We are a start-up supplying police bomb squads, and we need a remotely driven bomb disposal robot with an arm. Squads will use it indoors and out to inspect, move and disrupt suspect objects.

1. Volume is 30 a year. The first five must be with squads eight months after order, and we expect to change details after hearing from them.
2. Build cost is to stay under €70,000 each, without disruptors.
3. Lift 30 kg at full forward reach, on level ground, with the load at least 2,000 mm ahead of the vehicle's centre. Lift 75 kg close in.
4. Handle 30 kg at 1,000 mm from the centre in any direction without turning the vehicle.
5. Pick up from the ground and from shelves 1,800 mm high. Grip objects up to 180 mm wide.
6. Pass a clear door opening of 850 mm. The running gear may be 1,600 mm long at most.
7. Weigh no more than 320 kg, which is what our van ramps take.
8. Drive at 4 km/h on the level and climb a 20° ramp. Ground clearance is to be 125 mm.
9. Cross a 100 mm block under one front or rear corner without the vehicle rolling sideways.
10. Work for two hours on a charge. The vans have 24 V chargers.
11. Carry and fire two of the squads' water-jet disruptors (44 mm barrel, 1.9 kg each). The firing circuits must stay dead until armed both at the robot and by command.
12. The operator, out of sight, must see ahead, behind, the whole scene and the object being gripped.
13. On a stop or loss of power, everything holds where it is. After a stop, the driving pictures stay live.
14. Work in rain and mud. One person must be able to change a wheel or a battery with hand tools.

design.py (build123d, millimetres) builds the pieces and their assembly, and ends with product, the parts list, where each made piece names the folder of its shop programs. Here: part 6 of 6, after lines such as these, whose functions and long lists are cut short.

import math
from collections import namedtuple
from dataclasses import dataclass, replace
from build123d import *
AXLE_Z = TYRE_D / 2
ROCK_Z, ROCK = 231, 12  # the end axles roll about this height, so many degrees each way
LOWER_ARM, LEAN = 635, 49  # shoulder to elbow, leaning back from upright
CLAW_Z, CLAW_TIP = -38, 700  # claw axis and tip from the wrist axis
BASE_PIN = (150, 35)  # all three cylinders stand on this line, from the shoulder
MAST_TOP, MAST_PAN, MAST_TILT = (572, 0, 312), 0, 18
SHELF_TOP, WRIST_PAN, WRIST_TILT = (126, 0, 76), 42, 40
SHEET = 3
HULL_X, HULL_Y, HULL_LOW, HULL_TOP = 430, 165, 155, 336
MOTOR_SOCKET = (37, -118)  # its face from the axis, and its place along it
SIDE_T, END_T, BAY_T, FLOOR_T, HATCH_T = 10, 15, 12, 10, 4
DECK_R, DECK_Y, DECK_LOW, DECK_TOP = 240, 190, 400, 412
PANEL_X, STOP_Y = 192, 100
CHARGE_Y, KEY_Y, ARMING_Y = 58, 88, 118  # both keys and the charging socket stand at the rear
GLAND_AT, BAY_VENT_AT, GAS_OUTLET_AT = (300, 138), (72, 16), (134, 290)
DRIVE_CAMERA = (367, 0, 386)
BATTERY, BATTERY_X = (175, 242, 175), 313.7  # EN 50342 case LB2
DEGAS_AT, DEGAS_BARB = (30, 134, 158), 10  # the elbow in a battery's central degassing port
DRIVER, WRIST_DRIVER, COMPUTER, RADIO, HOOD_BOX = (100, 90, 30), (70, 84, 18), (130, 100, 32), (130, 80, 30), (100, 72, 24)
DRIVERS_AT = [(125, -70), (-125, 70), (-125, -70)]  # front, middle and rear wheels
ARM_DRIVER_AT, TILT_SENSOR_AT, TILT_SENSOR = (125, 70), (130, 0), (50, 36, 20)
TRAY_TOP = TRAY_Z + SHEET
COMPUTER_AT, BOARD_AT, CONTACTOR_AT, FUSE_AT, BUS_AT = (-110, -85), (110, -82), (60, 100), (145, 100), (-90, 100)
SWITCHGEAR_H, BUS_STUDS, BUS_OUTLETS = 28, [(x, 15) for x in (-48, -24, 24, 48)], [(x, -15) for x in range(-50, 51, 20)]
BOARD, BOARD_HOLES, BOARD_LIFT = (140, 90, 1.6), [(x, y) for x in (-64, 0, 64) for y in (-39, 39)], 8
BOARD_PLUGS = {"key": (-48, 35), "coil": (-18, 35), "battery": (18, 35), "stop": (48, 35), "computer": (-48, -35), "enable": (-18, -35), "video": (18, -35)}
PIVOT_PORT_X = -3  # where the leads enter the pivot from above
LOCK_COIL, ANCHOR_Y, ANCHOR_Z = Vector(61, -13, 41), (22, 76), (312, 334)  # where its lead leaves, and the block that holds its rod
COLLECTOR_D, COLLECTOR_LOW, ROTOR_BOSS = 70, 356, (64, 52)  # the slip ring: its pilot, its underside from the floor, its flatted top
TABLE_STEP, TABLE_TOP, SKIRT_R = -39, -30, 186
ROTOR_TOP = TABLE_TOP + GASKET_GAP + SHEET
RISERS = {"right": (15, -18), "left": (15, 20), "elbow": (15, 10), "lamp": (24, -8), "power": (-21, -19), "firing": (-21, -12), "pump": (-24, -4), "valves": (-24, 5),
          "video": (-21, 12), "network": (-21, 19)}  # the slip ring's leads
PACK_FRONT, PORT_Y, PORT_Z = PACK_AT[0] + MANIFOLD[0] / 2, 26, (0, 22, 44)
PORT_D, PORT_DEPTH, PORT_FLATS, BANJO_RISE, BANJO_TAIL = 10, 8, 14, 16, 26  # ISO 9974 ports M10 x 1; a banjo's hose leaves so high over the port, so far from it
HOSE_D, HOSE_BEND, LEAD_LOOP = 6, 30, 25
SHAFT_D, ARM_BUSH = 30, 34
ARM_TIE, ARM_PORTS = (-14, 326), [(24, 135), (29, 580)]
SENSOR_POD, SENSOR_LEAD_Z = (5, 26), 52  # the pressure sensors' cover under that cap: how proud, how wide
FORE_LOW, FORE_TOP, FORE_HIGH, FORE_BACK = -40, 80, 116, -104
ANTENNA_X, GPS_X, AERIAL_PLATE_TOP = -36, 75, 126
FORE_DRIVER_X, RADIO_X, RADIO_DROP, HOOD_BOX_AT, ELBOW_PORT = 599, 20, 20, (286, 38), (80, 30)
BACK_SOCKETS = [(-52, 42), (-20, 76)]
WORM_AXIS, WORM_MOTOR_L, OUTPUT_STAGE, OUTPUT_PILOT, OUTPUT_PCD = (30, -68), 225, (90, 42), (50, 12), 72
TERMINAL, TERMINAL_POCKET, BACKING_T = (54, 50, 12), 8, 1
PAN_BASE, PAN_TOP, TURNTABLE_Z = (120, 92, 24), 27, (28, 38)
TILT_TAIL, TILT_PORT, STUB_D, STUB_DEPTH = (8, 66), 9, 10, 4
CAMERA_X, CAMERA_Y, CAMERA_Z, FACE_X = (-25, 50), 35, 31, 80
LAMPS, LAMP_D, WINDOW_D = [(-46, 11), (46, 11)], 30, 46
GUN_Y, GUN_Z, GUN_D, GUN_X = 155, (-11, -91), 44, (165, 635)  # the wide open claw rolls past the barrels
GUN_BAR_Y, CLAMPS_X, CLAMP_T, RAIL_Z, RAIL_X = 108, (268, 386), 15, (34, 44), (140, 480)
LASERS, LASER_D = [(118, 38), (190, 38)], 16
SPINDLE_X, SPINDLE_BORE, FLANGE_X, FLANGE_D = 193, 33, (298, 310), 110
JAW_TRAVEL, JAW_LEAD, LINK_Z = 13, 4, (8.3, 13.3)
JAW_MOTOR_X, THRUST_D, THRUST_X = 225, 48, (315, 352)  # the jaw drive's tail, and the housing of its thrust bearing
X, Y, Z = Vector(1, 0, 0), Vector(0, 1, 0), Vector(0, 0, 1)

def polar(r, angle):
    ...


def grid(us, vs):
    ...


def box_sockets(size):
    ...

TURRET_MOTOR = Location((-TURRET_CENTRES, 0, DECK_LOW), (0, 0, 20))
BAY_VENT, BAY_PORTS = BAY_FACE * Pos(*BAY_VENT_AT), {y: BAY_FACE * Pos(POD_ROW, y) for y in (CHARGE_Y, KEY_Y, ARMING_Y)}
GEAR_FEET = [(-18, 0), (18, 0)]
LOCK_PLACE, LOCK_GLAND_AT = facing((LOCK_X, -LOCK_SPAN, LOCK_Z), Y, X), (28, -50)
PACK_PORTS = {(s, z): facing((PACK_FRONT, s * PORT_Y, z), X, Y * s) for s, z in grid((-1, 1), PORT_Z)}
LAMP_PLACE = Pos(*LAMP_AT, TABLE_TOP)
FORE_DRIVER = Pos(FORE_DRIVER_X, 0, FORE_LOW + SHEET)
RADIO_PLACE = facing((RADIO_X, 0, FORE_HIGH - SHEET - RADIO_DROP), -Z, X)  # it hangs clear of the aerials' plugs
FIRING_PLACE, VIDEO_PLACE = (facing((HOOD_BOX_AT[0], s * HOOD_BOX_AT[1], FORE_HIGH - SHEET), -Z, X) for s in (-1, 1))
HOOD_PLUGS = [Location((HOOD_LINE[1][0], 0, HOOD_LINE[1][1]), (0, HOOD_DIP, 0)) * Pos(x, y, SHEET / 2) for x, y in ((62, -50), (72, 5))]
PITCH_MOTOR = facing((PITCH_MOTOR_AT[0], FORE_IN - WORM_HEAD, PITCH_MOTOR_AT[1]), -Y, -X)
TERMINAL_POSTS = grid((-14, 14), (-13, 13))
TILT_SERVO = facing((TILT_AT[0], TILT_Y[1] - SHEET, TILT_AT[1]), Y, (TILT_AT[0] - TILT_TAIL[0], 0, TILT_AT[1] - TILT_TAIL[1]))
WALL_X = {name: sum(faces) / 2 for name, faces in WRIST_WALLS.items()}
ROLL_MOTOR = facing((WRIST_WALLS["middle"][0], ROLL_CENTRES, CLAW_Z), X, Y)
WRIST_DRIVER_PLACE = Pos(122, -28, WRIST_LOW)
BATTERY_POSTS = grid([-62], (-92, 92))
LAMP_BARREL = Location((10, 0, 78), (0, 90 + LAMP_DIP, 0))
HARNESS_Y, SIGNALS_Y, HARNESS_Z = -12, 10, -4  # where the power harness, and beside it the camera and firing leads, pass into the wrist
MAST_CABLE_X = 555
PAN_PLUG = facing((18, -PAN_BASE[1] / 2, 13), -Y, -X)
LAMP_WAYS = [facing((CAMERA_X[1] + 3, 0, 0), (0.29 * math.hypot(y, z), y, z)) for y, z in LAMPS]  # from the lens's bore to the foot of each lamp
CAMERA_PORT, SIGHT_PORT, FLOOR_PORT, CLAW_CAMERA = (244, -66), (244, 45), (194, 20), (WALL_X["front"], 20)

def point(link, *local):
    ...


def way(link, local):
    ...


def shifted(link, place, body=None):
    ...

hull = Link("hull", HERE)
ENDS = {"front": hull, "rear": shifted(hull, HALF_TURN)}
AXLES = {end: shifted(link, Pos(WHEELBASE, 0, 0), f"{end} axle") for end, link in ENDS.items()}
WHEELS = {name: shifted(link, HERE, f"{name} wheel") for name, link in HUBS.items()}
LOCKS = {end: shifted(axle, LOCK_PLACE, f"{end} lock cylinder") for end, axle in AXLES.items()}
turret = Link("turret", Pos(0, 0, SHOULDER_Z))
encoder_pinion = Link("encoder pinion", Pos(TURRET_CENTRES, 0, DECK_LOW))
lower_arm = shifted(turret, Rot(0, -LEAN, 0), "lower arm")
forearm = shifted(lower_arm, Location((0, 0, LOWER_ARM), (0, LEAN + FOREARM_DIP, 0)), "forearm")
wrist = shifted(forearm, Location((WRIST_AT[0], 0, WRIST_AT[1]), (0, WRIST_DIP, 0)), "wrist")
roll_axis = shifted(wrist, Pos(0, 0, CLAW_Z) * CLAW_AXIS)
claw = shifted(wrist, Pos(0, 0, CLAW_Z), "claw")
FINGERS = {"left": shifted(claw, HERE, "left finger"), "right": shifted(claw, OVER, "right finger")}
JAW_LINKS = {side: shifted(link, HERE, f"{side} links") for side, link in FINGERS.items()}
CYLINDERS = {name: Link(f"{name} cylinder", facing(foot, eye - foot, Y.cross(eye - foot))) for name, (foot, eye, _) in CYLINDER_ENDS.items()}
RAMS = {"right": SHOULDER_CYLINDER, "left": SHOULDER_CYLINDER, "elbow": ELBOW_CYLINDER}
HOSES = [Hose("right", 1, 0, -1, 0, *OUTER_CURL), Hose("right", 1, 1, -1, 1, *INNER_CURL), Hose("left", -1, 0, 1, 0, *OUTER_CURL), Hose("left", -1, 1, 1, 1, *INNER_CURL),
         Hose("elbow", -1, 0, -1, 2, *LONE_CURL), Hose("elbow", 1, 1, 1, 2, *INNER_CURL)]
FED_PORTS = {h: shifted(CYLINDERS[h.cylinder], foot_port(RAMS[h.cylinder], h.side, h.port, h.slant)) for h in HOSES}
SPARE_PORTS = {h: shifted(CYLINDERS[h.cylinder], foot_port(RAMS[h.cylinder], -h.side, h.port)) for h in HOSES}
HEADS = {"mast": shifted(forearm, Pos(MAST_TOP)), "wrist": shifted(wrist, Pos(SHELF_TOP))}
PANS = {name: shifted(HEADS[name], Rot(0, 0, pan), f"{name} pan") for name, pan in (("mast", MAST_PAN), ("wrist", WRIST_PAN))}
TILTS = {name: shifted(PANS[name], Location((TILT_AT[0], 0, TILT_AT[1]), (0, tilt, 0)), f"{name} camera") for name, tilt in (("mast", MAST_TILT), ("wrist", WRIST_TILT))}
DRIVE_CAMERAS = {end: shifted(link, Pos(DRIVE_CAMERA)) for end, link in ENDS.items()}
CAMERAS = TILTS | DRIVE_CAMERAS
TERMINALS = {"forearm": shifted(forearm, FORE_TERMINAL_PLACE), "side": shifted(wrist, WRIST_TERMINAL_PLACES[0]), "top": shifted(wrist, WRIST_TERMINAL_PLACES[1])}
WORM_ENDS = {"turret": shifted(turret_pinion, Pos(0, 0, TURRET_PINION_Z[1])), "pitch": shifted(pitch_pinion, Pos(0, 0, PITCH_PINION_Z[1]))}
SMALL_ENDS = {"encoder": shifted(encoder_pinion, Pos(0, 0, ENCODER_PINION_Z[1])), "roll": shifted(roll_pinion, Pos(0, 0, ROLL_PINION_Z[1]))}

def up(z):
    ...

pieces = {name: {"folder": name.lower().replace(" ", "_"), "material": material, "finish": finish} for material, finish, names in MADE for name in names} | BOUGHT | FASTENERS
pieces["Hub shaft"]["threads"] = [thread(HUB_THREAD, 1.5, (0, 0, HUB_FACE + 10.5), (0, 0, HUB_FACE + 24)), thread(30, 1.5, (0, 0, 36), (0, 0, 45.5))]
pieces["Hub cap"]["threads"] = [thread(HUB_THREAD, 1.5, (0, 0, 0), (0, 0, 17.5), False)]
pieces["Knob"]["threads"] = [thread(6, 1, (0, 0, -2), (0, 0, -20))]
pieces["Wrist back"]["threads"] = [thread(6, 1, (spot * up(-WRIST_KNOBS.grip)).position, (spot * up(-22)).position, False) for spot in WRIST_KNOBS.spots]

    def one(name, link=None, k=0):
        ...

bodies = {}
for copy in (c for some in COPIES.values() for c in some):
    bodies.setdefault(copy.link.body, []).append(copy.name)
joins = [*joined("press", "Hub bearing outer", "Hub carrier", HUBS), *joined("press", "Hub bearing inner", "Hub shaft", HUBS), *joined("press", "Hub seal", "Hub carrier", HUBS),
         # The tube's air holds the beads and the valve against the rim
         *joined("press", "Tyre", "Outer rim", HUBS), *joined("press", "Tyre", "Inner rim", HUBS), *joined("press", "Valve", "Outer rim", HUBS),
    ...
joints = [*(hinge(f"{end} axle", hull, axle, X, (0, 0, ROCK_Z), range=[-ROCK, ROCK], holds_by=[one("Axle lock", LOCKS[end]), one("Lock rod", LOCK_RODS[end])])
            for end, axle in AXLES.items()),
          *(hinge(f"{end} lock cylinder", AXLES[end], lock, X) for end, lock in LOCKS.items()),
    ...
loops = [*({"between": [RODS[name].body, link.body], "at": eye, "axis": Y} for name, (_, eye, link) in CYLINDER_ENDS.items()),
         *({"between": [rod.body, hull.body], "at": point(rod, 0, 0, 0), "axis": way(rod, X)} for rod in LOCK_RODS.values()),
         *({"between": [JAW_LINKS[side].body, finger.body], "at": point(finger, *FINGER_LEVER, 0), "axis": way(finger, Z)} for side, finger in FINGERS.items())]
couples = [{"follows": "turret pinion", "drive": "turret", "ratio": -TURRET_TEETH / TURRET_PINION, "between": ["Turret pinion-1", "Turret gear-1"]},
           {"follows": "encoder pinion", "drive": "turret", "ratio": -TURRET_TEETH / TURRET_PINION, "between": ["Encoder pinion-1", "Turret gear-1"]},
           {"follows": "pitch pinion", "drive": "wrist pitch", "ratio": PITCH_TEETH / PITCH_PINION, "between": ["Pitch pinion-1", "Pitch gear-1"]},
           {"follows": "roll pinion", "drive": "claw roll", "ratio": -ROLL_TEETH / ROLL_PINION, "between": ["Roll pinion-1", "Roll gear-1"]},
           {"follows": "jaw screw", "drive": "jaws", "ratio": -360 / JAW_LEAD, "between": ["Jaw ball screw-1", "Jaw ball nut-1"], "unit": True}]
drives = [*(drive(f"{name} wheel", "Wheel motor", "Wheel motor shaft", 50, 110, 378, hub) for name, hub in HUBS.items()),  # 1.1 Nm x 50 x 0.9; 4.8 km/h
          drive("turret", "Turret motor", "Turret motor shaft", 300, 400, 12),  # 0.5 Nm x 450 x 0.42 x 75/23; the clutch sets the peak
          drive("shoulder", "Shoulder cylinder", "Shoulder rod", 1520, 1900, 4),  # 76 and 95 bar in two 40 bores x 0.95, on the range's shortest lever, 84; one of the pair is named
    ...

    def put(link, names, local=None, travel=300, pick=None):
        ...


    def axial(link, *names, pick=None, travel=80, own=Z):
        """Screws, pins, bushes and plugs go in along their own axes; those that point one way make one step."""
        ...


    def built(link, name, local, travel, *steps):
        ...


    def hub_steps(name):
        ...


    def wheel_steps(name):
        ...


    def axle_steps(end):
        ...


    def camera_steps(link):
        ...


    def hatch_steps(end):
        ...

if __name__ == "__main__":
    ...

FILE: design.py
    def terminal_steps(name):
        link = TERMINALS[name]
        return [*built(link, f"{name} terminals", Z, 100, put(link, "Terminal plate"), *axial(link, "Red post", "Return post", "Post nut"), put(link, "Terminal backing", -Z)), *axial(link, "Terminal screw")]

    def servo_steps(name, axis, link, local):
        k = list(HEADS).index(name)
        ring = k + len(HEADS) * (axis == "Tilt")
        return built(link, f"{name} {axis.lower()} servo", local, 300, put(None, [f"{axis} servo", f"{axis} servo output"], pick=[k]), *axial(None, "Pilot O-ring", pick=[ring], travel=10))

    def head_steps(name):
        base, pan, tilt = HEADS[name], PANS[name], TILTS[name]
        return [put(base, "Pan base", Z), *axial(base, "Pan base screw", "Elbow plug", "Pan gasket"),
                *built(base, f"{name} pan drive", Z, 100, put(base, "Pan lid"), *servo_steps(name, "Pan", base, -Z), *axial(base, "Pan servo screw")),
                *axial(base, "Pan lid screw", "Pan washer"),
                *built(base, f"{name} camera", Z, 100, put(pan, "Tilt housing"), *servo_steps(name, "Tilt", pan, -Y), *axial(pan, "Tilt servo screw", "Tilt grommet"),
                       put(tilt, "Camera body", Y), *axial(tilt, "Camera screw"), *camera_steps(tilt), put(pan, "Idler housing", Y), *axial(pan, "Tilt stub"),
                       put(pan, "Tilt cover", -Y, pick=[0]), put(pan, "Tilt cover", Y, pick=[1]), *axial(pan, "Tilt cover screw"),
                       put(pan, "Turntable", -Z), *axial(pan, "Tilt foot screw")),
                *axial(pan, "Turntable screw", travel=150)]

    def finger_steps(side):
        link = FINGERS[side]
        return [*built(link, f"{side} finger", Y, 150, put(link, "Finger plate", pick=[1]), put(link, ["Finger spacer", "Finger tip"], Z), put(link, "Finger pad", -Y),
                       put(link, "Finger plate", Z, pick=[0]), put(link, "Finger bush", Z, pick=[0]), put(link, "Finger bush", -Z, pick=[1]), *axial(link, "Ripping hook", "Finger screw")),
                *axial(link, "Lever pin"), *axial(link, "Link clip", pick=[1], own=-X, travel=15)]

    hull_steps = [
        put(hull, "Floor"), *(put(link, name, Z) for name in ("Hull side", "Hull end", "Bulkhead") for link in ENDS.values()),
        *axial(None, "End screw", "Bulkhead screw", "Floor screw", "End dowel"), *hub_steps("middle right"), *hub_steps("middle left"), *axle_steps("front"), *axle_steps("rear"),
        put(hull, ["Wheel driver", "Arm driver", "Tilt sensor", "Tray post"], Z), *axial(hull, "Hull driver screw", "Tilt sensor screw", "Post screw", "Isolator"),
        *built(hull, "electronics tray", Z, 250, put(hull, "Tray"), put(hull, ["Computer", "Contactor", "Main fuse", "Bus block", "Standoff"], Z),
               *axial(hull, "Computer screw", "Switchgear screw", "Power board", "Board screw")),
        *axial(hull, "Tray screw", travel=200),
        *(step for end, link in ENDS.items() for step in (*built(link, f"{end} bay end", Z, 150, put(link, "Bay end"), *axial(link, "Vent", pick=[0])), *axial(link, "Bay screw"))),
        {"group": "deck", "steps": [put(hull, "Deck"), {"put": ["Turret slip ring-1", "Turret slip ring rotor-1"], "from": -Z, "travel": 200}, *axial(hull, "Stator screw"),
               {"put": ["Turret motor-1", "Turret motor shaft-1"], "from": -Z, "travel": 100},
               {"put": ["Turret encoder-1", "Encoder shaft-1"], "from": -Z, "travel": 100},
               *axial(None, "Turret motor screw", "Encoder screw", "Turret pinion", "Encoder pinion", "Stop button", "Key switch", "Arming key", "Charging socket"),
               *axial(WORM_ENDS["turret"], "Worm shaft washer", "Worm shaft screw"), *axial(SMALL_ENDS["encoder"], "Pinion washer", "Pinion screw")]},
        {"put": ["@deck"], "path": [Z * 20, X * 12, Z * 200]},  # the gearbox passes the rear bay end
        *axial(hull, "Deck screw", "Deck corner screw"), put(hull, ["Slewing ring outer", "Slewing ring inner"], Z), *axial(hull, "Ring screw"),
        *(put(link, "Switch pod", X, 60) for link in ENDS.values()), *axial(None, "Pod screw", travel=20), *(put(link, "Mudguard", Y, 400) for link in ENDS.values()),
        *axial(hull, "Mudguard screw"), *hatch_steps("front"), *hatch_steps("rear")]
    turret_steps = [
        *built(turret, "turret", Z, 150, put(turret, "Turret table"), put(turret, "Turret gear", -Z), *axial(turret, "Turret dowel"), put(turret, ["Inner cheek", "Fork lug"], Z),
               *axial(turret, "Gear screw", "Cheek screw", "Lug screw"), put(turret, "Skirt", -Z), *axial(turret, "Skirt screw")),
        *axial(turret, "Table screw", "Rotor gasket", "Rotor plate", "Rotor screw", travel=140),
        *built(turret, "power pack", Z, 140, put(turret, "Power pack"), *axial(turret, "Banjo")), *axial(turret, "Pack screw", travel=140),
        *built(turret, "lower arm", Z, 200, put(lower_arm, "Cross bar"), put(lower_arm, "Right beam", -Y), put(lower_arm, "Left beam", Y), *axial(lower_arm, "Cross screw", "Arm bush", "Arm grommet"),
               put(lower_arm, "Right beam cover", -Y), put(lower_arm, "Left beam cover", Y), *axial(lower_arm, "Beam screw"),
               put(lower_arm, "Beam plate", -Y, pick=[0]), put(lower_arm, "Beam plate", Y, pick=[1]), *axial(lower_arm, "Beam bolt", "Knob")),
        put(turret, "Shoulder shaft", -Y, 500), *axial(turret, "Cheek spacer"), put(turret, "Outer cheek", -Y, pick=[0]), put(turret, "Outer cheek", Y, pick=[1]),
        *axial(turret, "Pivot cap", "Cap screw"),
        {"put": ["Elbow cylinder-1", "Elbow rod-1"], "from": way(CYLINDERS["elbow"], X), "travel": 200},
        *axial(turret, "Base pin", pick=[2], travel=68), *axial(turret, "Pin clip", pick=[2], own=-X, travel=25),
        *({"put": [f"Shoulder cylinder-{k}", f"Shoulder rod-{k}"], "from": way(CYLINDERS["right"], X), "travel": 200} for k in (1, 2)),
        *axial(turret, "Base pin", pick=[0, 1]), *axial(turret, "Pin clip", pick=[0, 1], own=-X, travel=25), *axial(turret, "Tie screw"),  # shaft and pin have lined the cheeks up
        *axial(lower_arm, "Arm pin"), *axial(lower_arm, "Pin clip", own=-X, travel=25),
        *(step for port in (*SPARE_PORTS.values(), *FED_PORTS.values()) for step in axial(port, "Banjo", "Port plug", travel=45)),
        *axial(turret, "Work lamp", "Lamp screw", travel=140)]

    forearm_steps = [
        *built(CYLINDERS["elbow"], "forearm", Z, 300, put(forearm, "Left forearm plate"), *axial(forearm, "Wrist bush", pick=[1]),
               put(forearm, "Forearm web", -Y, pick=[2]), {"put": ["Pitch motor-1", "Pitch motor shaft-1"], "path": [Y * -20, way(forearm, X) * 300]},
               *axial(None, "Pitch motor screw", "Pitch housing", "Pitch output screw", "Pitch pinion"),
               *axial(WORM_ENDS["pitch"], "Worm shaft washer", "Worm shaft screw"),
               put(forearm, "Forearm web", -Y, pick=[0, 1]), put(forearm, "Mast seat", Z), *axial(forearm, "Seat screw"),
               put(forearm, ["Forearm tie", "Forearm back"], -Y),
               *built(forearm, "yoke", -Y, 200, put(forearm, "Yoke"), put(forearm, "Yoke lug", -X), *axial(forearm, "Yoke lug screw")),
               *built(wrist, "wrist shaft", -Y, 250, put(wrist, "Wrist shaft"), *axial(wrist, "Pitch key", own=X), put(wrist, "Pitch gear", -Y), *axial(wrist, "Pitch set screw")),
               put(forearm, "Right forearm plate", -Y), *axial(forearm, "Wrist bush", pick=[0]), *axial(forearm, "Forearm screw", "Forearm cap screw", "Pitch housing screw", "Pitch housing dowel"),
               put(forearm, "Right forearm cheek", -Y), put(forearm, "Left forearm cheek", Y),
               *axial(forearm, "Forearm cheek screw", "Yoke screw", "Back screw", "Yoke dowel", "Elbow hub", "Elbow hub screw", "Accessory mount", "Mount screw", "Accessory screw",
                      "Tether socket", "Accessory socket", "Arm grommet", travel=110), *terminal_steps("forearm"),
               *built(forearm, "forearm floor", -Z, 150, put(forearm, "Forearm floor"), *axial(forearm, "Arm driver", "Driver screw")),
               put(forearm, "Forearm lid", Z), put(forearm, "Mast foot", Z), *axial(forearm, "Foot screw"),
               *built(forearm, "forearm hood", Z, 150, put(forearm, "Forearm hood"), put(forearm, "Aerial plate", Z),
                      *built(forearm, "radio", -Z, 100, put(forearm, "Radio"), *axial(forearm, "Radio standoff")),
                      *axial(forearm, "Radio screw", "Firing unit", "Video encoder", "Hood box screw", "Elbow plug", "Aerial screw", "GPS receiver"), *axial(forearm, "Plug nut", own=-Z)),
               *built(forearm, "nose cover", X, 300, put(forearm, "Nose cover"), put(forearm, "Nose lips", -X)), *axial(forearm, "Lid screw", "Hood screw", "Nose cover screw")),
        put(forearm, "Elbow shaft", -Y, 500), *axial(forearm, "Elbow set screw", "Pivot cap", "Cap screw"),
        {"put": ["Yoke pin-1"], "path": [Y * -51, way(forearm, -Z) * 110]}, *axial(forearm, "Pin clip", own=-X, travel=25)]
    roll_races = ["Roll bearing outer", "Roll bearing inner"]
    wrist_steps = [
        put(wrist, "Right wrist plate", -Y), put(wrist, "Left wrist plate", Y), *axial(wrist, "Wrist shaft screw"), put(wrist, "Wrist back", X), *axial(wrist, "Wrist gland", "Signal gland"), put(wrist, "Wrist tie", X),
        *built(wrist, "claw", X, 300, put(claw, "Claw body"), put(claw, ["Jaw motor", "Jaw ball screw", "Jaw ball nut"], -X), *axial(claw, "Jaw motor screw"),
               *built(claw, "spindle", -X, 300, put(claw, "Spindle"), *axial(claw, "Flange rim screw")), *axial(claw, "Flange screw", travel=150), put(claw, "Crosshead", X),
               *(step for link in JAW_LINKS.values() for step in (put(link, "Jaw link", Z, pick=[0]), put(link, "Jaw link", -Z, pick=[1]), *axial(link, "Crosshead pin"),
                                                                  *axial(link, "Link clip", pick=[0], own=-X, travel=15))),
               *finger_steps("left"), *finger_steps("right"), *axial(claw, "Palm plate", "Palm screw", "Finger pin"), *axial(claw, "Finger clip", own=-X, travel=25),
               put(roll_axis, roll_races, -Z, pick=[1]), put(wrist, "Wrist front", -X), *axial(claw, "Roll key", own=X), put(claw, "Roll gear", -X),
               *built(wrist, "roll drive", -X, 150, put(wrist, "Wrist middle"), {"put": ["Roll motor-1", "Roll motor shaft-1"], "from": way(wrist, -X), "travel": 100},
                      *axial(None, "Roll motor screw", "Roll pinion"), *axial(SMALL_ENDS["roll"], "Pinion washer", "Pinion screw")),
               put(roll_axis, roll_races, -Z, pick=[0]), put(claw, "Spindle locknut", -X),
               {"put": ["Slip ring-1", "Slip ring rotor-1"], "from": way(wrist, -X), "travel": 150}, *axial(wrist, "Slip ring screw")),
        *axial(wrist, "Wrist screw", "Wrist dowel", "Knob"), *built(wrist, "wrist floor", -Z, 100, put(wrist, "Wrist floor"), *axial(wrist, "Wrist driver", "Driver screw")),
        put(wrist, "Wrist lid", Z), *axial(wrist, "Wrist floor screw", "Wrist lid screw", "Lid grommet", "Side grommet", "Floor grommet"),
        put(wrist, "Wrist cowl", Z), *axial(wrist, "Cowl screw"), put(wrist, "Claw camera", -Z), *terminal_steps("side"), *terminal_steps("top"), put(wrist, "Camera shelf", Z), *axial(wrist, "Shelf screw"),
        put(wrist, "Gun bar", Y), *axial(wrist, "Gun bar screw"), put(wrist, "Clamp base", Y), put(wrist, "Disruptor", Y), put(wrist, "Clamp cap", Y),
        *axial(wrist, "Clamp bolt", "Clamp screw"), put(wrist, "Sight rail", Z), put(wrist, "Sight block", X), put(wrist, "Sight visor", Z),
        *axial(wrist, "Rail screw", "Sight screw", "Visor screw", "Laser"), *axial(wrist, "Laser set screw", travel=8)]
    order = [*hull_steps, *turret_steps, *forearm_steps, *wrist_steps,
             put(forearm, "Mast", Z), put(forearm, "Cable clip", -X, 40), put(forearm, "Mast head", Z), *axial(forearm, "Mast screw", "Antenna"), *head_steps("mast"), *head_steps("wrist"),
             *(step for name in WHEELS for step in wheel_steps(name))]

    # ============================================================ Cables
    # Battery rail, 24 V 60 Ah: two 12 V batteries in series, main fuse 300 A, single cores of 50 mm2. A 20 A fuse beside it guards the charging socket and the board's feed.
    # Drive rail, 24 V 300 A, behind the contactor: the bus block feeds three wheel drivers (76 A at the motors' peak, 80 A outlets) and arm driver 1 (40 A),
    #   each by two single cores of 10 mm2, and the arm harness (20 A, 2 x 2.5 mm2).
    # Firing rail, 24 V 3 A: its own outlet of the bus block, the arming key and its own slip ring ways; it feeds the firing unit and nothing else.
    # Control rail, 24 V 5 A, on the power board behind its fuse and the key switch: computer, contactor coil, 12 V converter.
    # Video rail, 12 V 2 A, from that converter up the left beam to the radio; after a stop, radio and driving cameras stay live.
    # Stop chain: key switch, stop button, watchdog relay and contactor coil in series; the relay stays in only while the computer pulses its line.
    #   Opening the chain cuts the drive and firing rails: every brake falls in, and the valves of the axle locks and the cylinders' holding valves shut.
    # Wheel drivers 1 to 3: the front, middle and rear pair; a motor has three single cores of 4 mm2 and a lead for brake and Hall sensors. Drivers 1 and 3 work the axle locks.
    # Arm driver 1: turret motor and encoder, the power pack's motor (20 A) and valves, the work lamp, and by one lead each the cylinders' pressure and stroke sensors.
    # Power pack: one valve feeds both shoulder cylinders, the other the elbow cylinder, each cylinder by two microbore hoses, 3 x 6, 250 bar, least radius 20.
    #   Hoses and sensor leads curl round their cylinder's pin, and uncurl as the arm reaches out; folded right back, the tightest hose keeps a radius of 25.
    #   The hoses are tied to the shoulder shaft where they cross it; the ties aren't drawn
    # Each battery's gas goes overboard by its own hose and flame arrester, so none enters the hull; the membrane vents, at the top of each bay, only let it breathe.
    # Arm driver 2: pitch motor with brake and encoder, the spare plug on the hood, and the feeds to video encoder and wrist driver.
    # Wrist driver: roll motor, jaw motor through the claw's slip ring, and the lasers.
    # Firing unit: the six pairs of posts, by screened twisted pairs. They stay shorted until the key is turned and a coded arm command is followed by a fire command.
    # Video encoder: mast, wrist and claw cameras, each by one lead with 12 V, video and the bus of its pan and tilt servos; network to the radio.
    # Computer: both driving cameras, CAN to the hull's drivers and the tilt sensor, the watchdog line, the firing unit's own data pair, and network and CAN to the radio and the arm.
    # All that enters the arm goes through the turret's slip ring. Leads end in keyed plugs, which go on after threading, and wear braid in the axle pivots; neither is drawn
    def cable(d, *legs, finish="black rubber", bend=None):
        """Each leg is a link and its corners; every corner is rounded to the bend, else to 3.3 diameters, or as far as its neighbours leave room."""
        stops = [(link.body, point(link, *corner)) for link, *corners in legs for corner in corners]
        runs = [b - a for (_, a), (_, b) in zip(stops, stops[1:])]
        ways = [run.normalized() for run in runs]
        wanted = [0, *(max((bend or 3.3 * d) * math.tan(math.radians(u.get_angle(v)) / 2), 2 * d) for u, v in zip(ways, ways[1:])), 0]
        room = [min(1, (run.length - 0.6) / max(a + b, 1e-6)) for run, a, b in zip(runs, wanted, wanted[1:])]
        through = [[*stops[0], ways[0]]]
        for k, (body, corner) in enumerate(stops[1:-1], 1):
            reach = wanted[k] * min(room[k - 1:k + 1])
            through += [[body, corner - ways[k - 1] * reach, ways[k - 1]], [body, corner + ways[k] * reach, ways[k]]]
        return {"d": d, "finish": finish, "through": through + [[*stops[-1], ways[-1]]]}

    def socket(size, place, k, rise):
        """A box's socket, and a corner that far above it."""
        return [(place * Pos(*box_sockets(size)[k], size[2] + 5 + z)).position for z in (0, rise)]

    def floor_socket(n, k, rise=40):
        return socket(DRIVER, Pos(*[*DRIVERS_AT, ARM_DRIVER_AT][n], HULL_LOW), k, rise)

    def board_plug(name, rise):
        return [(BOARD_AT[0] + BOARD_PLUGS[name][0], BOARD_AT[1] + BOARD_PLUGS[name][1], TRAY_TOP + BOARD_LIFT + BOARD[2] + z) for z in (0, rise)]

    def terminal(at, offset):
        return at[0] + offset[0], at[1] + offset[1], STUD_Z

    STUD_Z, RED = TRAY_TOP + SWITCHGEAR_H + 6, "#b5301f plastic"
    POST_X, POST_Y, POST_Z = BATTERY_X + BATTERY_POSTS[0][0] - 8, BATTERY_POSTS[1][1], HULL_LOW + BATTERY[2] - 18
    computer_socket = lambda k, rise=20: socket(COMPUTER, Pos(*COMPUTER_AT, TRAY_TOP), k, rise)
    fore_socket = lambda k, rise=40: socket(DRIVER, FORE_DRIVER, k, rise)
    radio_socket = lambda k, rise=24: socket(RADIO, RADIO_PLACE, k, rise)
    wrist_socket = lambda k, rise=14: socket(WRIST_DRIVER, WRIST_DRIVER_PLACE, k, rise)
    riser = lambda name, *heights: [(*RISERS[name], z) for z in heights]
    to_stator, from_rotor = lambda name, z: riser(name, z, COLLECTOR_LOW), lambda name, z: riser(name, ROTOR_TOP, z)
    firing_socket, video_socket = (lambda k, rise=22, place=place: socket(HOOD_BOX, place, k, rise) for place in (FIRING_PLACE, VIDEO_PLACE))
    QUAD = grid((-2.05, 2.05), (-2.05, 2.05))  # four 4 mm leads in one gland
    LOOM = [(3.7, 6), (3.7, 2), (3.7, -2), (4.5, -6.3)]  # a wheel motor's phases and its signal lead, side by side
    PAIR = [(-3.1, RED), (3.1, "black rubber")]
    through_bay_end = lambda y, o=0: [(BAY_PORTS[y] * Pos(0, o, z)).position for z in (8.5, -36)]
    bus, outlet = lambda k: terminal(BUS_AT, BUS_STUDS[k]), lambda k: terminal(BUS_AT, BUS_OUTLETS[k])
    moved = lambda corners, *by: [Vector(corner) + Vector(by) for corner in corners]
    plug_end = lambda place, further=18: [(place * Pos(40 + x, 0, 13)).position for x in (0, further)]
    SOCKET_Y, SOCKET_Z = HULL_Y + MOTOR_SOCKET[1], AXLE_Z + MOTOR_SOCKET[0]

    def through_pivot(end, y, o, s, rise=0):
        """Down into the hollow pivot, out at its inner end, and round the battery on the side s."""
        return (AXLES[end], (PIVOT_PORT_X - o, y, 272), (PIVOT_PORT_X - o, y, ROCK_Z + o)), (ENDS[end], (408, y, ROCK_Z + o), (408, s * 140.5, ROCK_Z + o + rise))

    def into_wrist(y, lift=0):
        """Along the forearm and under the pitch gearbox; the wave of slack winds onto the wrist shaft."""
        return ((forearm, *((x, y, z + lift) for x, z in ((700, 45), (880, 45), (930, -18), (985, 35), (1040, -21), (1186, -21)))),
                (wrist, (38, y, HARNESS_Z + lift), (118, y, HARNESS_Z + lift)))

    def spliced(first, *others):
        """Runs joined by free curves, which flex as their links move."""
        return first | {"through": [stop for run in (first, *others) for stop in run["through"]]}

    def up_arm(d, name, s, o, *beyond):
        """Along the shoulder shaft, up inside the beam on the side s, and round the elbow's hub in a curl that opens with the elbow; o sets a second lead beside the first."""
        (low, high), r, (x, z) = ARM_PORTS, 40 + o, ELBOW_PORT
        beam = [(14, 112, 78), (low[0], 112, low[1]), (low[0], 192, low[1]), (16, 192, 195), (11, 192, 326), (14, 192, 450), (high[0], 192, high[1]), (high[0], 144 - o, high[1])]
        return spliced(cable(d, (turret, *from_rotor(name, 10 + 2 * o), (0, s * 60, 30 + o), (0, s * 78, 30 + o))),
                       cable(d, (lower_arm, *((u + o, s * y, w) for u, y, w in beam), (-r, s * (130 - o), LOWER_ARM - 32), (-r, s * (128 - o), LOWER_ARM))),
                       cable(d, (forearm, (0, s * (126 - o), r), (x, s * 116, z + o), (x, s * 60, z + o), *beyond)))

    def round_pin(name, r, y):
        """The front of a curl round a cylinder's pin."""
        link, (x, z) = CYLINDERS[name], polar(r, -35)
        return {"through": [[link.body, point(link, x, y, z), way(link, (-z / r, 0, x / r))]]}

    def under_pin(name, r, y):
        return [(BASE_PIN[0] + x, CYLINDERS[name].place.position.Y + y, BASE_PIN[1] - r) for x in (-40, 0)]

    def hose(h):
        name, r, y, port, z = h.cylinder, h.radius, h.side * (RAMS[h.cylinder].size / 2 + BANJO_RISE), FED_PORTS[h], PORT_Z[h.level]
        start, under = (PACK_PORTS[h.pack_side, z] * Pos(BANJO_TAIL, 0, BANJO_RISE)).position, under_pin(name, r, y)
        out, over = (h.pack_side * 86, 0) if name == "elbow" else (under[0][1], h.level * (HOSE_D + 1))
        run = cable(HOSE_D, (turret, start, (start.X, out, z), (0, out, (SHAFT_D + HOSE_D) / 2 + 2 + over), *under), bend=HOSE_BEND)
        return spliced(run, round_pin(name, r, y), {"through": [[port.body, point(port, BANJO_TAIL, 0, BANJO_RISE), way(port, -X)]]})

    def sensor_lead(name, y, *via):
        x, edge = -(RAMS[name].size + SENSOR_POD[0]) / 2, math.copysign(SENSOR_POD[1] / 2, y)
        return spliced(cable(4, (turret, *from_rotor(name, -12), *via, *under_pin(name, LEAD_LOOP, y))), round_pin(name, LEAD_LOOP, y),
                       cable(4, (CYLINDERS[name], (15, y, 20), (x, y, SENSOR_LEAD_Z), (x, edge, SENSOR_LEAD_Z))))

    signal = lambda k: into_wrist(SIGNALS_Y + QUAD[k][0], QUAD[k][1])
    cables = [
        cable(12, (hull, (POST_X, POST_Y, POST_Z), (205, POST_Y, POST_Z), terminal(FUSE_AT, GEAR_FEET[1])), finish=RED),
        cable(12, (hull, terminal(FUSE_AT, GEAR_FEET[0]), terminal(CONTACTOR_AT, GEAR_FEET[1])), finish=RED),
        cable(12, (hull, terminal(CONTACTOR_AT, GEAR_FEET[0]), bus(3)), finish=RED),
        cable(12, (hull, (-POST_X, POST_Y, POST_Z), (-205, POST_Y, POST_Z), bus(0))),
        cable(12, (hull, (POST_X, -POST_Y, POST_Z), (210, -POST_Y, POST_Z), (160, -146, POST_Z), (-160, -146, POST_Z), (-210, -POST_Y, POST_Z), (-POST_X, -POST_Y, POST_Z))),
        *(cable(6, (hull, *moved([outlet(k), (outlet(k)[0], y, STUD_Z), (outlet(k)[0], y, 240)], o, 0, 0), *moved(floor_socket(n, 6, 30)[::-1], o, 0, 0)), finish=colour)
          for k, n, y in ((0, 2, 0), (1, 1, 25)) for o, colour in PAIR),
        *(cable(6, (hull, *moved([outlet(k)], o, 0, 0), *moved([(outlet(k)[0], y, STUD_Z), (64, y, STUD_Z), (64, y, 240), *floor_socket(n, j, 30)[::-1]], o, o, 0)), finish=colour)
          for k, n, j, y in ((2, 0, 1, -8), (3, 3, 3, 14)) for o, colour in PAIR),
        cable(4, (hull, terminal(FUSE_AT, (0, 0)), *board_plug("battery", 25)[::-1]), finish=RED),
        cable(4, (hull, bus(2), (-66, 136, STUD_Z), (100, 136, STUD_Z), (100, 60, STUD_Z - 20), *board_plug("battery", 20)[::-1])),
        cable(4, (hull, (CONTACTOR_AT[0] + 20, CONTACTOR_AT[1] - 30, TRAY_TOP + 20), (CONTACTOR_AT[0] + 20, 40, TRAY_TOP + 20), *board_plug("coil", 22)[::-1])),
        cable(4, (hull, (PANEL_X, STOP_Y, DECK_TOP - 18), *through_bay_end(KEY_Y, 2), *board_plug("stop", 40)[::-1])),
        cable(4, (ENDS["rear"], (PANEL_X, KEY_Y, DECK_TOP - 18), *through_bay_end(KEY_Y)), (hull, (-20, -100, 338), *board_plug("key", 50)[::-1])),
        *(cable(4, (ENDS["rear"], (PANEL_X, CHARGE_Y + o, DECK_TOP - 14), *through_bay_end(CHARGE_Y, o)), (hull, *via), finish=colour)
          for o, colour, via in ((2.1, RED, [(60, -60, 346), (145, 40, 346), (145, 64, STUD_Z), terminal(FUSE_AT, (0, 0))]),
                                 (-2.1, "black rubber", [(-172, -20, 328), (-176, 140, 320), (-114, 140, STUD_Z), bus(1)]))),
        cable(4, (ENDS["rear"], (PANEL_X, ARMING_Y, DECK_TOP - 18), *through_bay_end(ARMING_Y)),  # out and back: the firing rail goes on from its outlet
              (hull, (-160, -70, 328), (-165, 60, 312), (outlet(5)[0], 110, 312), outlet(5))),
        *(cable(9, (link, *moved([DEGAS_AT], BATTERY_X + DEGAS_BARB, 0, HULL_LOW), *moved([DEGAS_AT], BATTERY_X + DEGAS_BARB + 14, 0, HULL_LOW),
                    *((HULL_X - END_T - DEGAS_BARB - x, *GAS_OUTLET_AT) for x in (14, 0)))) for link in ENDS.values()),  # the degassing hoses
        cable(4, (hull, outlet(5), (outlet(5)[0], 30, STUD_Z), *to_stator("firing", 312))),
        cable(4, (hull, *board_plug("computer", 47), *computer_socket(4)[::-1])),
        cable(3, (hull, *board_plug("enable", 54), *computer_socket(5, 27)[::-1])),
        cable(4, (hull, *computer_socket(3), (-178, -8, 312), (-178, -8, 240), *floor_socket(2, 2, 24)[::-1])),
        cable(4, (hull, *floor_socket(2, 7, 18), *floor_socket(1, 5, 18)[::-1])),
        cable(4, (hull, *floor_socket(1, 7, 57), *floor_socket(3, 2, 57)[::-1])),
        cable(4, (hull, *floor_socket(3, 4, 18), *floor_socket(0, 6, 18)[::-1])),
        cable(4, (hull, *floor_socket(0, 3, 18), *((*TILT_SENSOR_AT, corner.Z) for corner in floor_socket(0, 3, 18)[::-1]))),
        *(cable(d, (AXLES[end], (PIVOT_PORT_X - o, s * SOCKET_Y, SOCKET_Z), (PIVOT_PORT_X - o, s * SOCKET_Y, 272)), *through_pivot(end, s * 2.5, o, s),
                (ENDS[end], (floor_socket(0, 7)[0].X, s * 140.5, ROCK_Z + o)), (hull, *moved(floor_socket(n, k, 41 + o)[::-1], 0, -ahead * s * o, 0)))
          for end, ahead, n, sockets in (("front", 1, 0, (5, 7)), ("rear", -1, 2, (3, 1))) for s, k in zip((-1, 1), sockets) for d, o in LOOM),
        *(cable(3, (LOCKS[end], LOCK_COIL, LOCK_COIL - Y * 18), (AXLES[end], (*LOCK_GLAND_AT, 350), (*LOCK_GLAND_AT, 272), (LOCK_GLAND_AT[0], 6.5, 272)),
                *through_pivot(end, 6.5, 0, 1, 12), (ENDS[end], (150, 140.5, ROCK_Z + 12)), (hull, *floor_socket(n, k, 55)[::-1])) for end, n, k in (("front", 0, 2), ("rear", 2, 5))),
        *(cable(d, (hull, (-MOTOR_SOCKET[0], s * SOCKET_Y, AXLE_Z + o), (-64, s * SOCKET_Y, AXLE_Z + o), (-100, s * 20 - 4, 222 + o), (floor_socket(1, k)[0].X + 20 * (s > 0), s * 20 - 4, 222 + o),
                    *moved(floor_socket(1, k, 32 + o)[::-1], 0, o, 0))) for s, k in ((-1, 0), (1, 2)) for d, o in LOOM),
        *(cable(4, (DRIVE_CAMERAS[end], (-8, 0, 0)), (ENDS[end], (GLAND_AT[0], 0, DRIVE_CAMERA[2]), (*GLAND_AT, 382), (*GLAND_AT, 285), (250, 125.5, 285), (190, 125.5, 285), (190, 125.5, 322)),
                (hull, *via, *computer_socket(k, 28)[::-1])) for end, k, via in (("front", 7, [(150, -40, 330)]), ("rear", 1, []))),
        cable(6, (shifted(hull, TURRET_MOTOR), (WORM_MOTOR_L, *WORM_AXIS), (WORM_MOTOR_L + 25, *WORM_AXIS)), (hull, (150, 44, 325), (150, 44, 245), *floor_socket(3, 7, 26)[::-1])),
        cable(4, (encoder_pinion, (0, 0, -45), (0, 0, -175)), (hull, *floor_socket(3, 0, 24)[::-1])),
        *(cable(d, (hull, *floor_socket(3, k, 28), (x, 24, 236), (x, 24, z), *to_stator(name, z)))
          for name, d, k, x, z in (("pump", 7, 5, 122, 316), ("valves", 5, 6, 134, 326), ("elbow", 6, 1, 110, 334))),  # the last one serves all three stroke sensors
        cable(3, (hull, *floor_socket(3, 0, 30), (81, 30, 308), *to_stator("lamp", 308))),
        cable(7, (hull, outlet(4), (outlet(4)[0], 0, STUD_Z), *to_stator("power", STUD_Z))),
        cable(6, (hull, *computer_socket(6, 32), *to_stator("network", 334))),
        cable(3, (hull, *board_plug("video", 66), *to_stator("video", 341))),
        *map(hose, HOSES),
        sensor_lead("right", 65, (40, -50, -14), (58, -122, -14)), sensor_lead("left", -65, (40, 52, -14), (58, 122, -14)), sensor_lead("elbow", 72, (45, 24, -14), (72, 72, -12)),
        cable(3, (turret, *from_rotor("lamp", -15), (66, -70, TABLE_TOP + 8)), (shifted(turret, LAMP_PLACE * LAMP_BARREL), (0, 0, -42), (0, 0, -22))),
        *(cable(d, (turret, *from_rotor(name, 0), (PACK_FRONT, RISERS[name][1], 0))) for name, d in (("pump", 7), ("valves", 5))),
        up_arm(7, "power", -1, 0, (190, -62, 8), (440, -62, 8), (505, -30, 38), *fore_socket(0)[::-1]), up_arm(4, "firing", -1, 5.5, (190, -55, 8), *firing_socket(3, 76)[::-1]),
        up_arm(6, "network", 1, 0, *radio_socket(0, 30)[::-1]), up_arm(3, "video", 1, 5, *radio_socket(4, 20)[::-1]),
        cable(4, (forearm, *radio_socket(5, 16), (150, 62, 36), (190, 62, 8), (440, 62, 8), (505, 30, 30), *fore_socket(3, 30)[::-1])),
        cable(4, (forearm, *radio_socket(7, 16), (105, -28, 42), (130, 44, 60), (190, 50, 8), *video_socket(1, 76)[::-1])),
        *(cable(3, (forearm, (x, 0, FORE_HIGH - SHEET), (x, 0, 101), (past, radio_socket(k)[0].Y, 101), (past, *tuple(radio_socket(k, 12)[1])[1:]), *radio_socket(k, 12)[::-1]))
          for x, past, k in ((ANTENNA_X, -60, 1), (GPS_X, 100, 6))),
        *(cable(4, (forearm, (FORE_BACK + 14, y, z), (FORE_BACK + 36, y, z), *via, *radio_socket(k, 20)[::-1])) for (y, z), k, via in zip(BACK_SOCKETS, (3, 2), ([], [(-68, -14, 38)]))),
        *(cable(4, (forearm, (spot * up(-10)).position, (spot * up(-48)).position, *end[::-1])) for spot, end in zip(HOOD_PLUGS, (video_socket(7), fore_socket(1, 56)))),
        cable(4, (forearm, *video_socket(4), (505, 50, 45), *fore_socket(2, 48)[::-1])),
        cable(4, (TERMINALS["forearm"], (0, 0, TERMINAL_POCKET), (0, 0, -36)), (forearm, *firing_socket(7)[::-1])),
        cable(6, (forearm, *fore_socket(7, 24), (840, 46, 22), (PITCH_MOTOR * Pos(WORM_MOTOR_L, WORM_AXIS[0] - 18, WORM_AXIS[1])).position)),
        cable(5, (forearm, *plug_end(HOOD_PLUGS[0]), (520, -6, 112), (MAST_CABLE_X, 0, 150), (MAST_CABLE_X, 0, 205), (534, -6, 236), (520, -40, 285), *plug_end(Pos(MAST_TOP) * PAN_PLUG, 26)[::-1])),
        cable(7, (forearm, *fore_socket(4, 47)), *into_wrist(HARNESS_Y), (wrist, *wrist_socket(4, 60)[::-1])),
        cable(4, (forearm, *firing_socket(5, 30), (500, -2, 56)), *signal(0), (wrist, (135, -30, -40), (170, -54, -57), (200, -54, -62), (236, -54, -62)),
              (TERMINALS["side"], (0, 0, -30), (0, 0, TERMINAL_POCKET))),
        cable(4, (forearm, *firing_socket(4), (500, -2, 60)), *signal(1), (wrist, (150, -30, -12), (195, -51, -12), (246, -51, -12)), (TERMINALS["top"], (0, 0, -19), (0, 0, TERMINAL_POCKET))),
        cable(4, (forearm, *video_socket(5, 30), (500, 18, 56)), *signal(2), (wrist, (140, 24, -40), (165, 24, -64), (*FLOOR_PORT, -66), (*FLOOR_PORT, -112), (WALL_X["front"] - 16, 20, -122))),
        cable(4, (forearm, *video_socket(6), (500, 18, 60)), *signal(3),
              (wrist, (150, -22, -14), (195, -57, -12), (224, -57, -12), (*CAMERA_PORT, -12), (*CAMERA_PORT, 42), (150, -84, 56), (76, -88, 86), *plug_end(Pos(SHELF_TOP) * PAN_PLUG, 34)[::-1])),
        *(cable(1.2, (plate, (0, 0, TERMINAL_POCKET - 0.6), (*post, TERMINAL_POCKET - 5))) for plate in TERMINALS.values() for post in TERMINAL_POSTS),
        cable(3, (wrist, *wrist_socket(3, 26), (ROLL_MOTOR * Pos(-18, 0, -110)).position)),
        cable(3, (wrist, *wrist_socket(7, 26), (162, 0, CLAW_Z))),
        cable(3, (claw, (SPINDLE_X + 14, 0, 0), (JAW_MOTOR_X, 0, 0))),
        cable(4, (wrist, *wrist_socket(2, 40), (150, 30, -12), (186, 43, -10), (202, 45, -3), (*SIGHT_PORT, -5), (*SIGHT_PORT, 56), (265, 126, 60), (440, 126, 48),
                  (RAIL_X[1], LASERS[0][0], 64), (RAIL_X[1] + 30, LASERS[0][0], 64), (RAIL_X[1] + 30, LASERS[0][0], LASERS[0][1] + 10))),
        cable(3, (wrist, (RAIL_X[1] + 30, LASERS[0][0] + 10, LASERS[0][1]), (RAIL_X[1] + 30, LASERS[1][0] - 10, LASERS[1][1]))),
        *(cable(2, (TERMINALS["top"], (*post, 31), (*post, 42 + 3 * k)), (wrist, (225, 100, 50), (140, 100, z + 2 * (k % 2)), (140, GUN_Y + 4 * (k % 2) - 2, z), (GUN_X[0], GUN_Y + 4 * (k % 2) - 2, z)))
          for k, post in enumerate(TERMINAL_POSTS) for z in [GUN_Z[k // 2]]),
        *(cable(2, (HEADS[name], (PAN_PLUG * up(-10)).position, (PAN_PLUG * up(-20)).position, (-10, -24, 13), (-10, -15, 13))) for name in HEADS),
        *(cable(2, (PANS[name], (0, 0, TURNTABLE_Z[0]), (0, 0, TILT_TAIL[1]), (TILT_TAIL[0], -25, TILT_TAIL[1]), (TILT_TAIL[0], -49, TILT_TAIL[1]), (TILT_SERVO * Pos(-41, 0, -10)).position))
          for name in HEADS),
        *(cable(2, (camera, (0, -CAMERA_Y, 0), (0, -20, 0))) for camera in TILTS.values()),
        *(cable(1.2, (camera, (32, math.copysign(9, y), 2), *((lead * up(z)).position for z in (9, 34)))) for camera in CAMERAS.values() for (y, _), lead in zip(LAMPS, LAMP_WAYS)),
    ]

    # These pairs are lined up and screwed tight first; then their dowel holes are reamed through both from outside, and they stay a marked set.
    # Each piece's own route lists that reaming
    reamed_together = [*grid(("Right wrist plate", "Left wrist plate"), ("Wrist middle", "Wrist front")), ("Hull side", "Hull end"), *grid(["Axle cheek"], ("Axle back", "Axle front")),
                       *grid(("Right forearm plate", "Left forearm plate"), ["Yoke"]), *((f"{side} forearm cheek", f"{side} forearm plate") for side in ("Right", "Left")),
                       ("Right forearm plate", "Pitch housing")]

    product = {
        "name": "Six-wheeled bomb disposal robot",
        "yearly": 30,
        "pieces": pieces, "bodies": bodies, "joins": joins, "joints": joints, "loops": loops, "couples": couples, "drives": drives, "cables": cables, "order": order,
        "stops": [{"joint": f"{end} axle", "at": s * ROCK, "between": [one("Axle back", axle), one("Stop pin", ENDS[end])]} for end, axle in AXLES.items() for s in (-1, 1)],
        "tolerances": {"together": [list(pair) for pair in reamed_together]},
        "rolls": {"along": X, "wheels": [[f"{name} wheel", one("Tyre", wheel)] for name, wheel in WHEELS.items()]},
        "tools": [{"on": "Claw body-1", "at": point(claw, 640, 0, 0), "payload_kg": 30}],
        "spec": {"grams": 275000 + 5500, "volts": 24, "loads": [{"on": "Claw body-1", "newtons": 750}]},
        "show": [{"move": {"roll": 400, "mast pan": -40, "mast tilt": 12, "wrist pan": -WRIST_PAN}, "seconds": 1.5},
                 {"move": {"shoulder": 58, "elbow": -46, "wrist pitch": 28, "jaws": JAW_TRAVEL, "mast pan": 0, "wrist tilt": -20}, "seconds": 2},
                 {"move": {"jaws": 3}, "seconds": 0.7},
                 {"move": {"shoulder": 5, "elbow": -35, "wrist pitch": 45, "claw roll": 180, "mast tilt": 0}, "seconds": 1.6},
                 {"move": {"turret": -60}, "seconds": 1},
                 {"move": {"roll": 0, "shoulder": 0, "elbow": 0, "wrist pitch": 0, "turret": 0, "claw roll": 0, "jaws": 0, "wrist pan": 0, "wrist tilt": 0}, "seconds": 1.7}],
    }
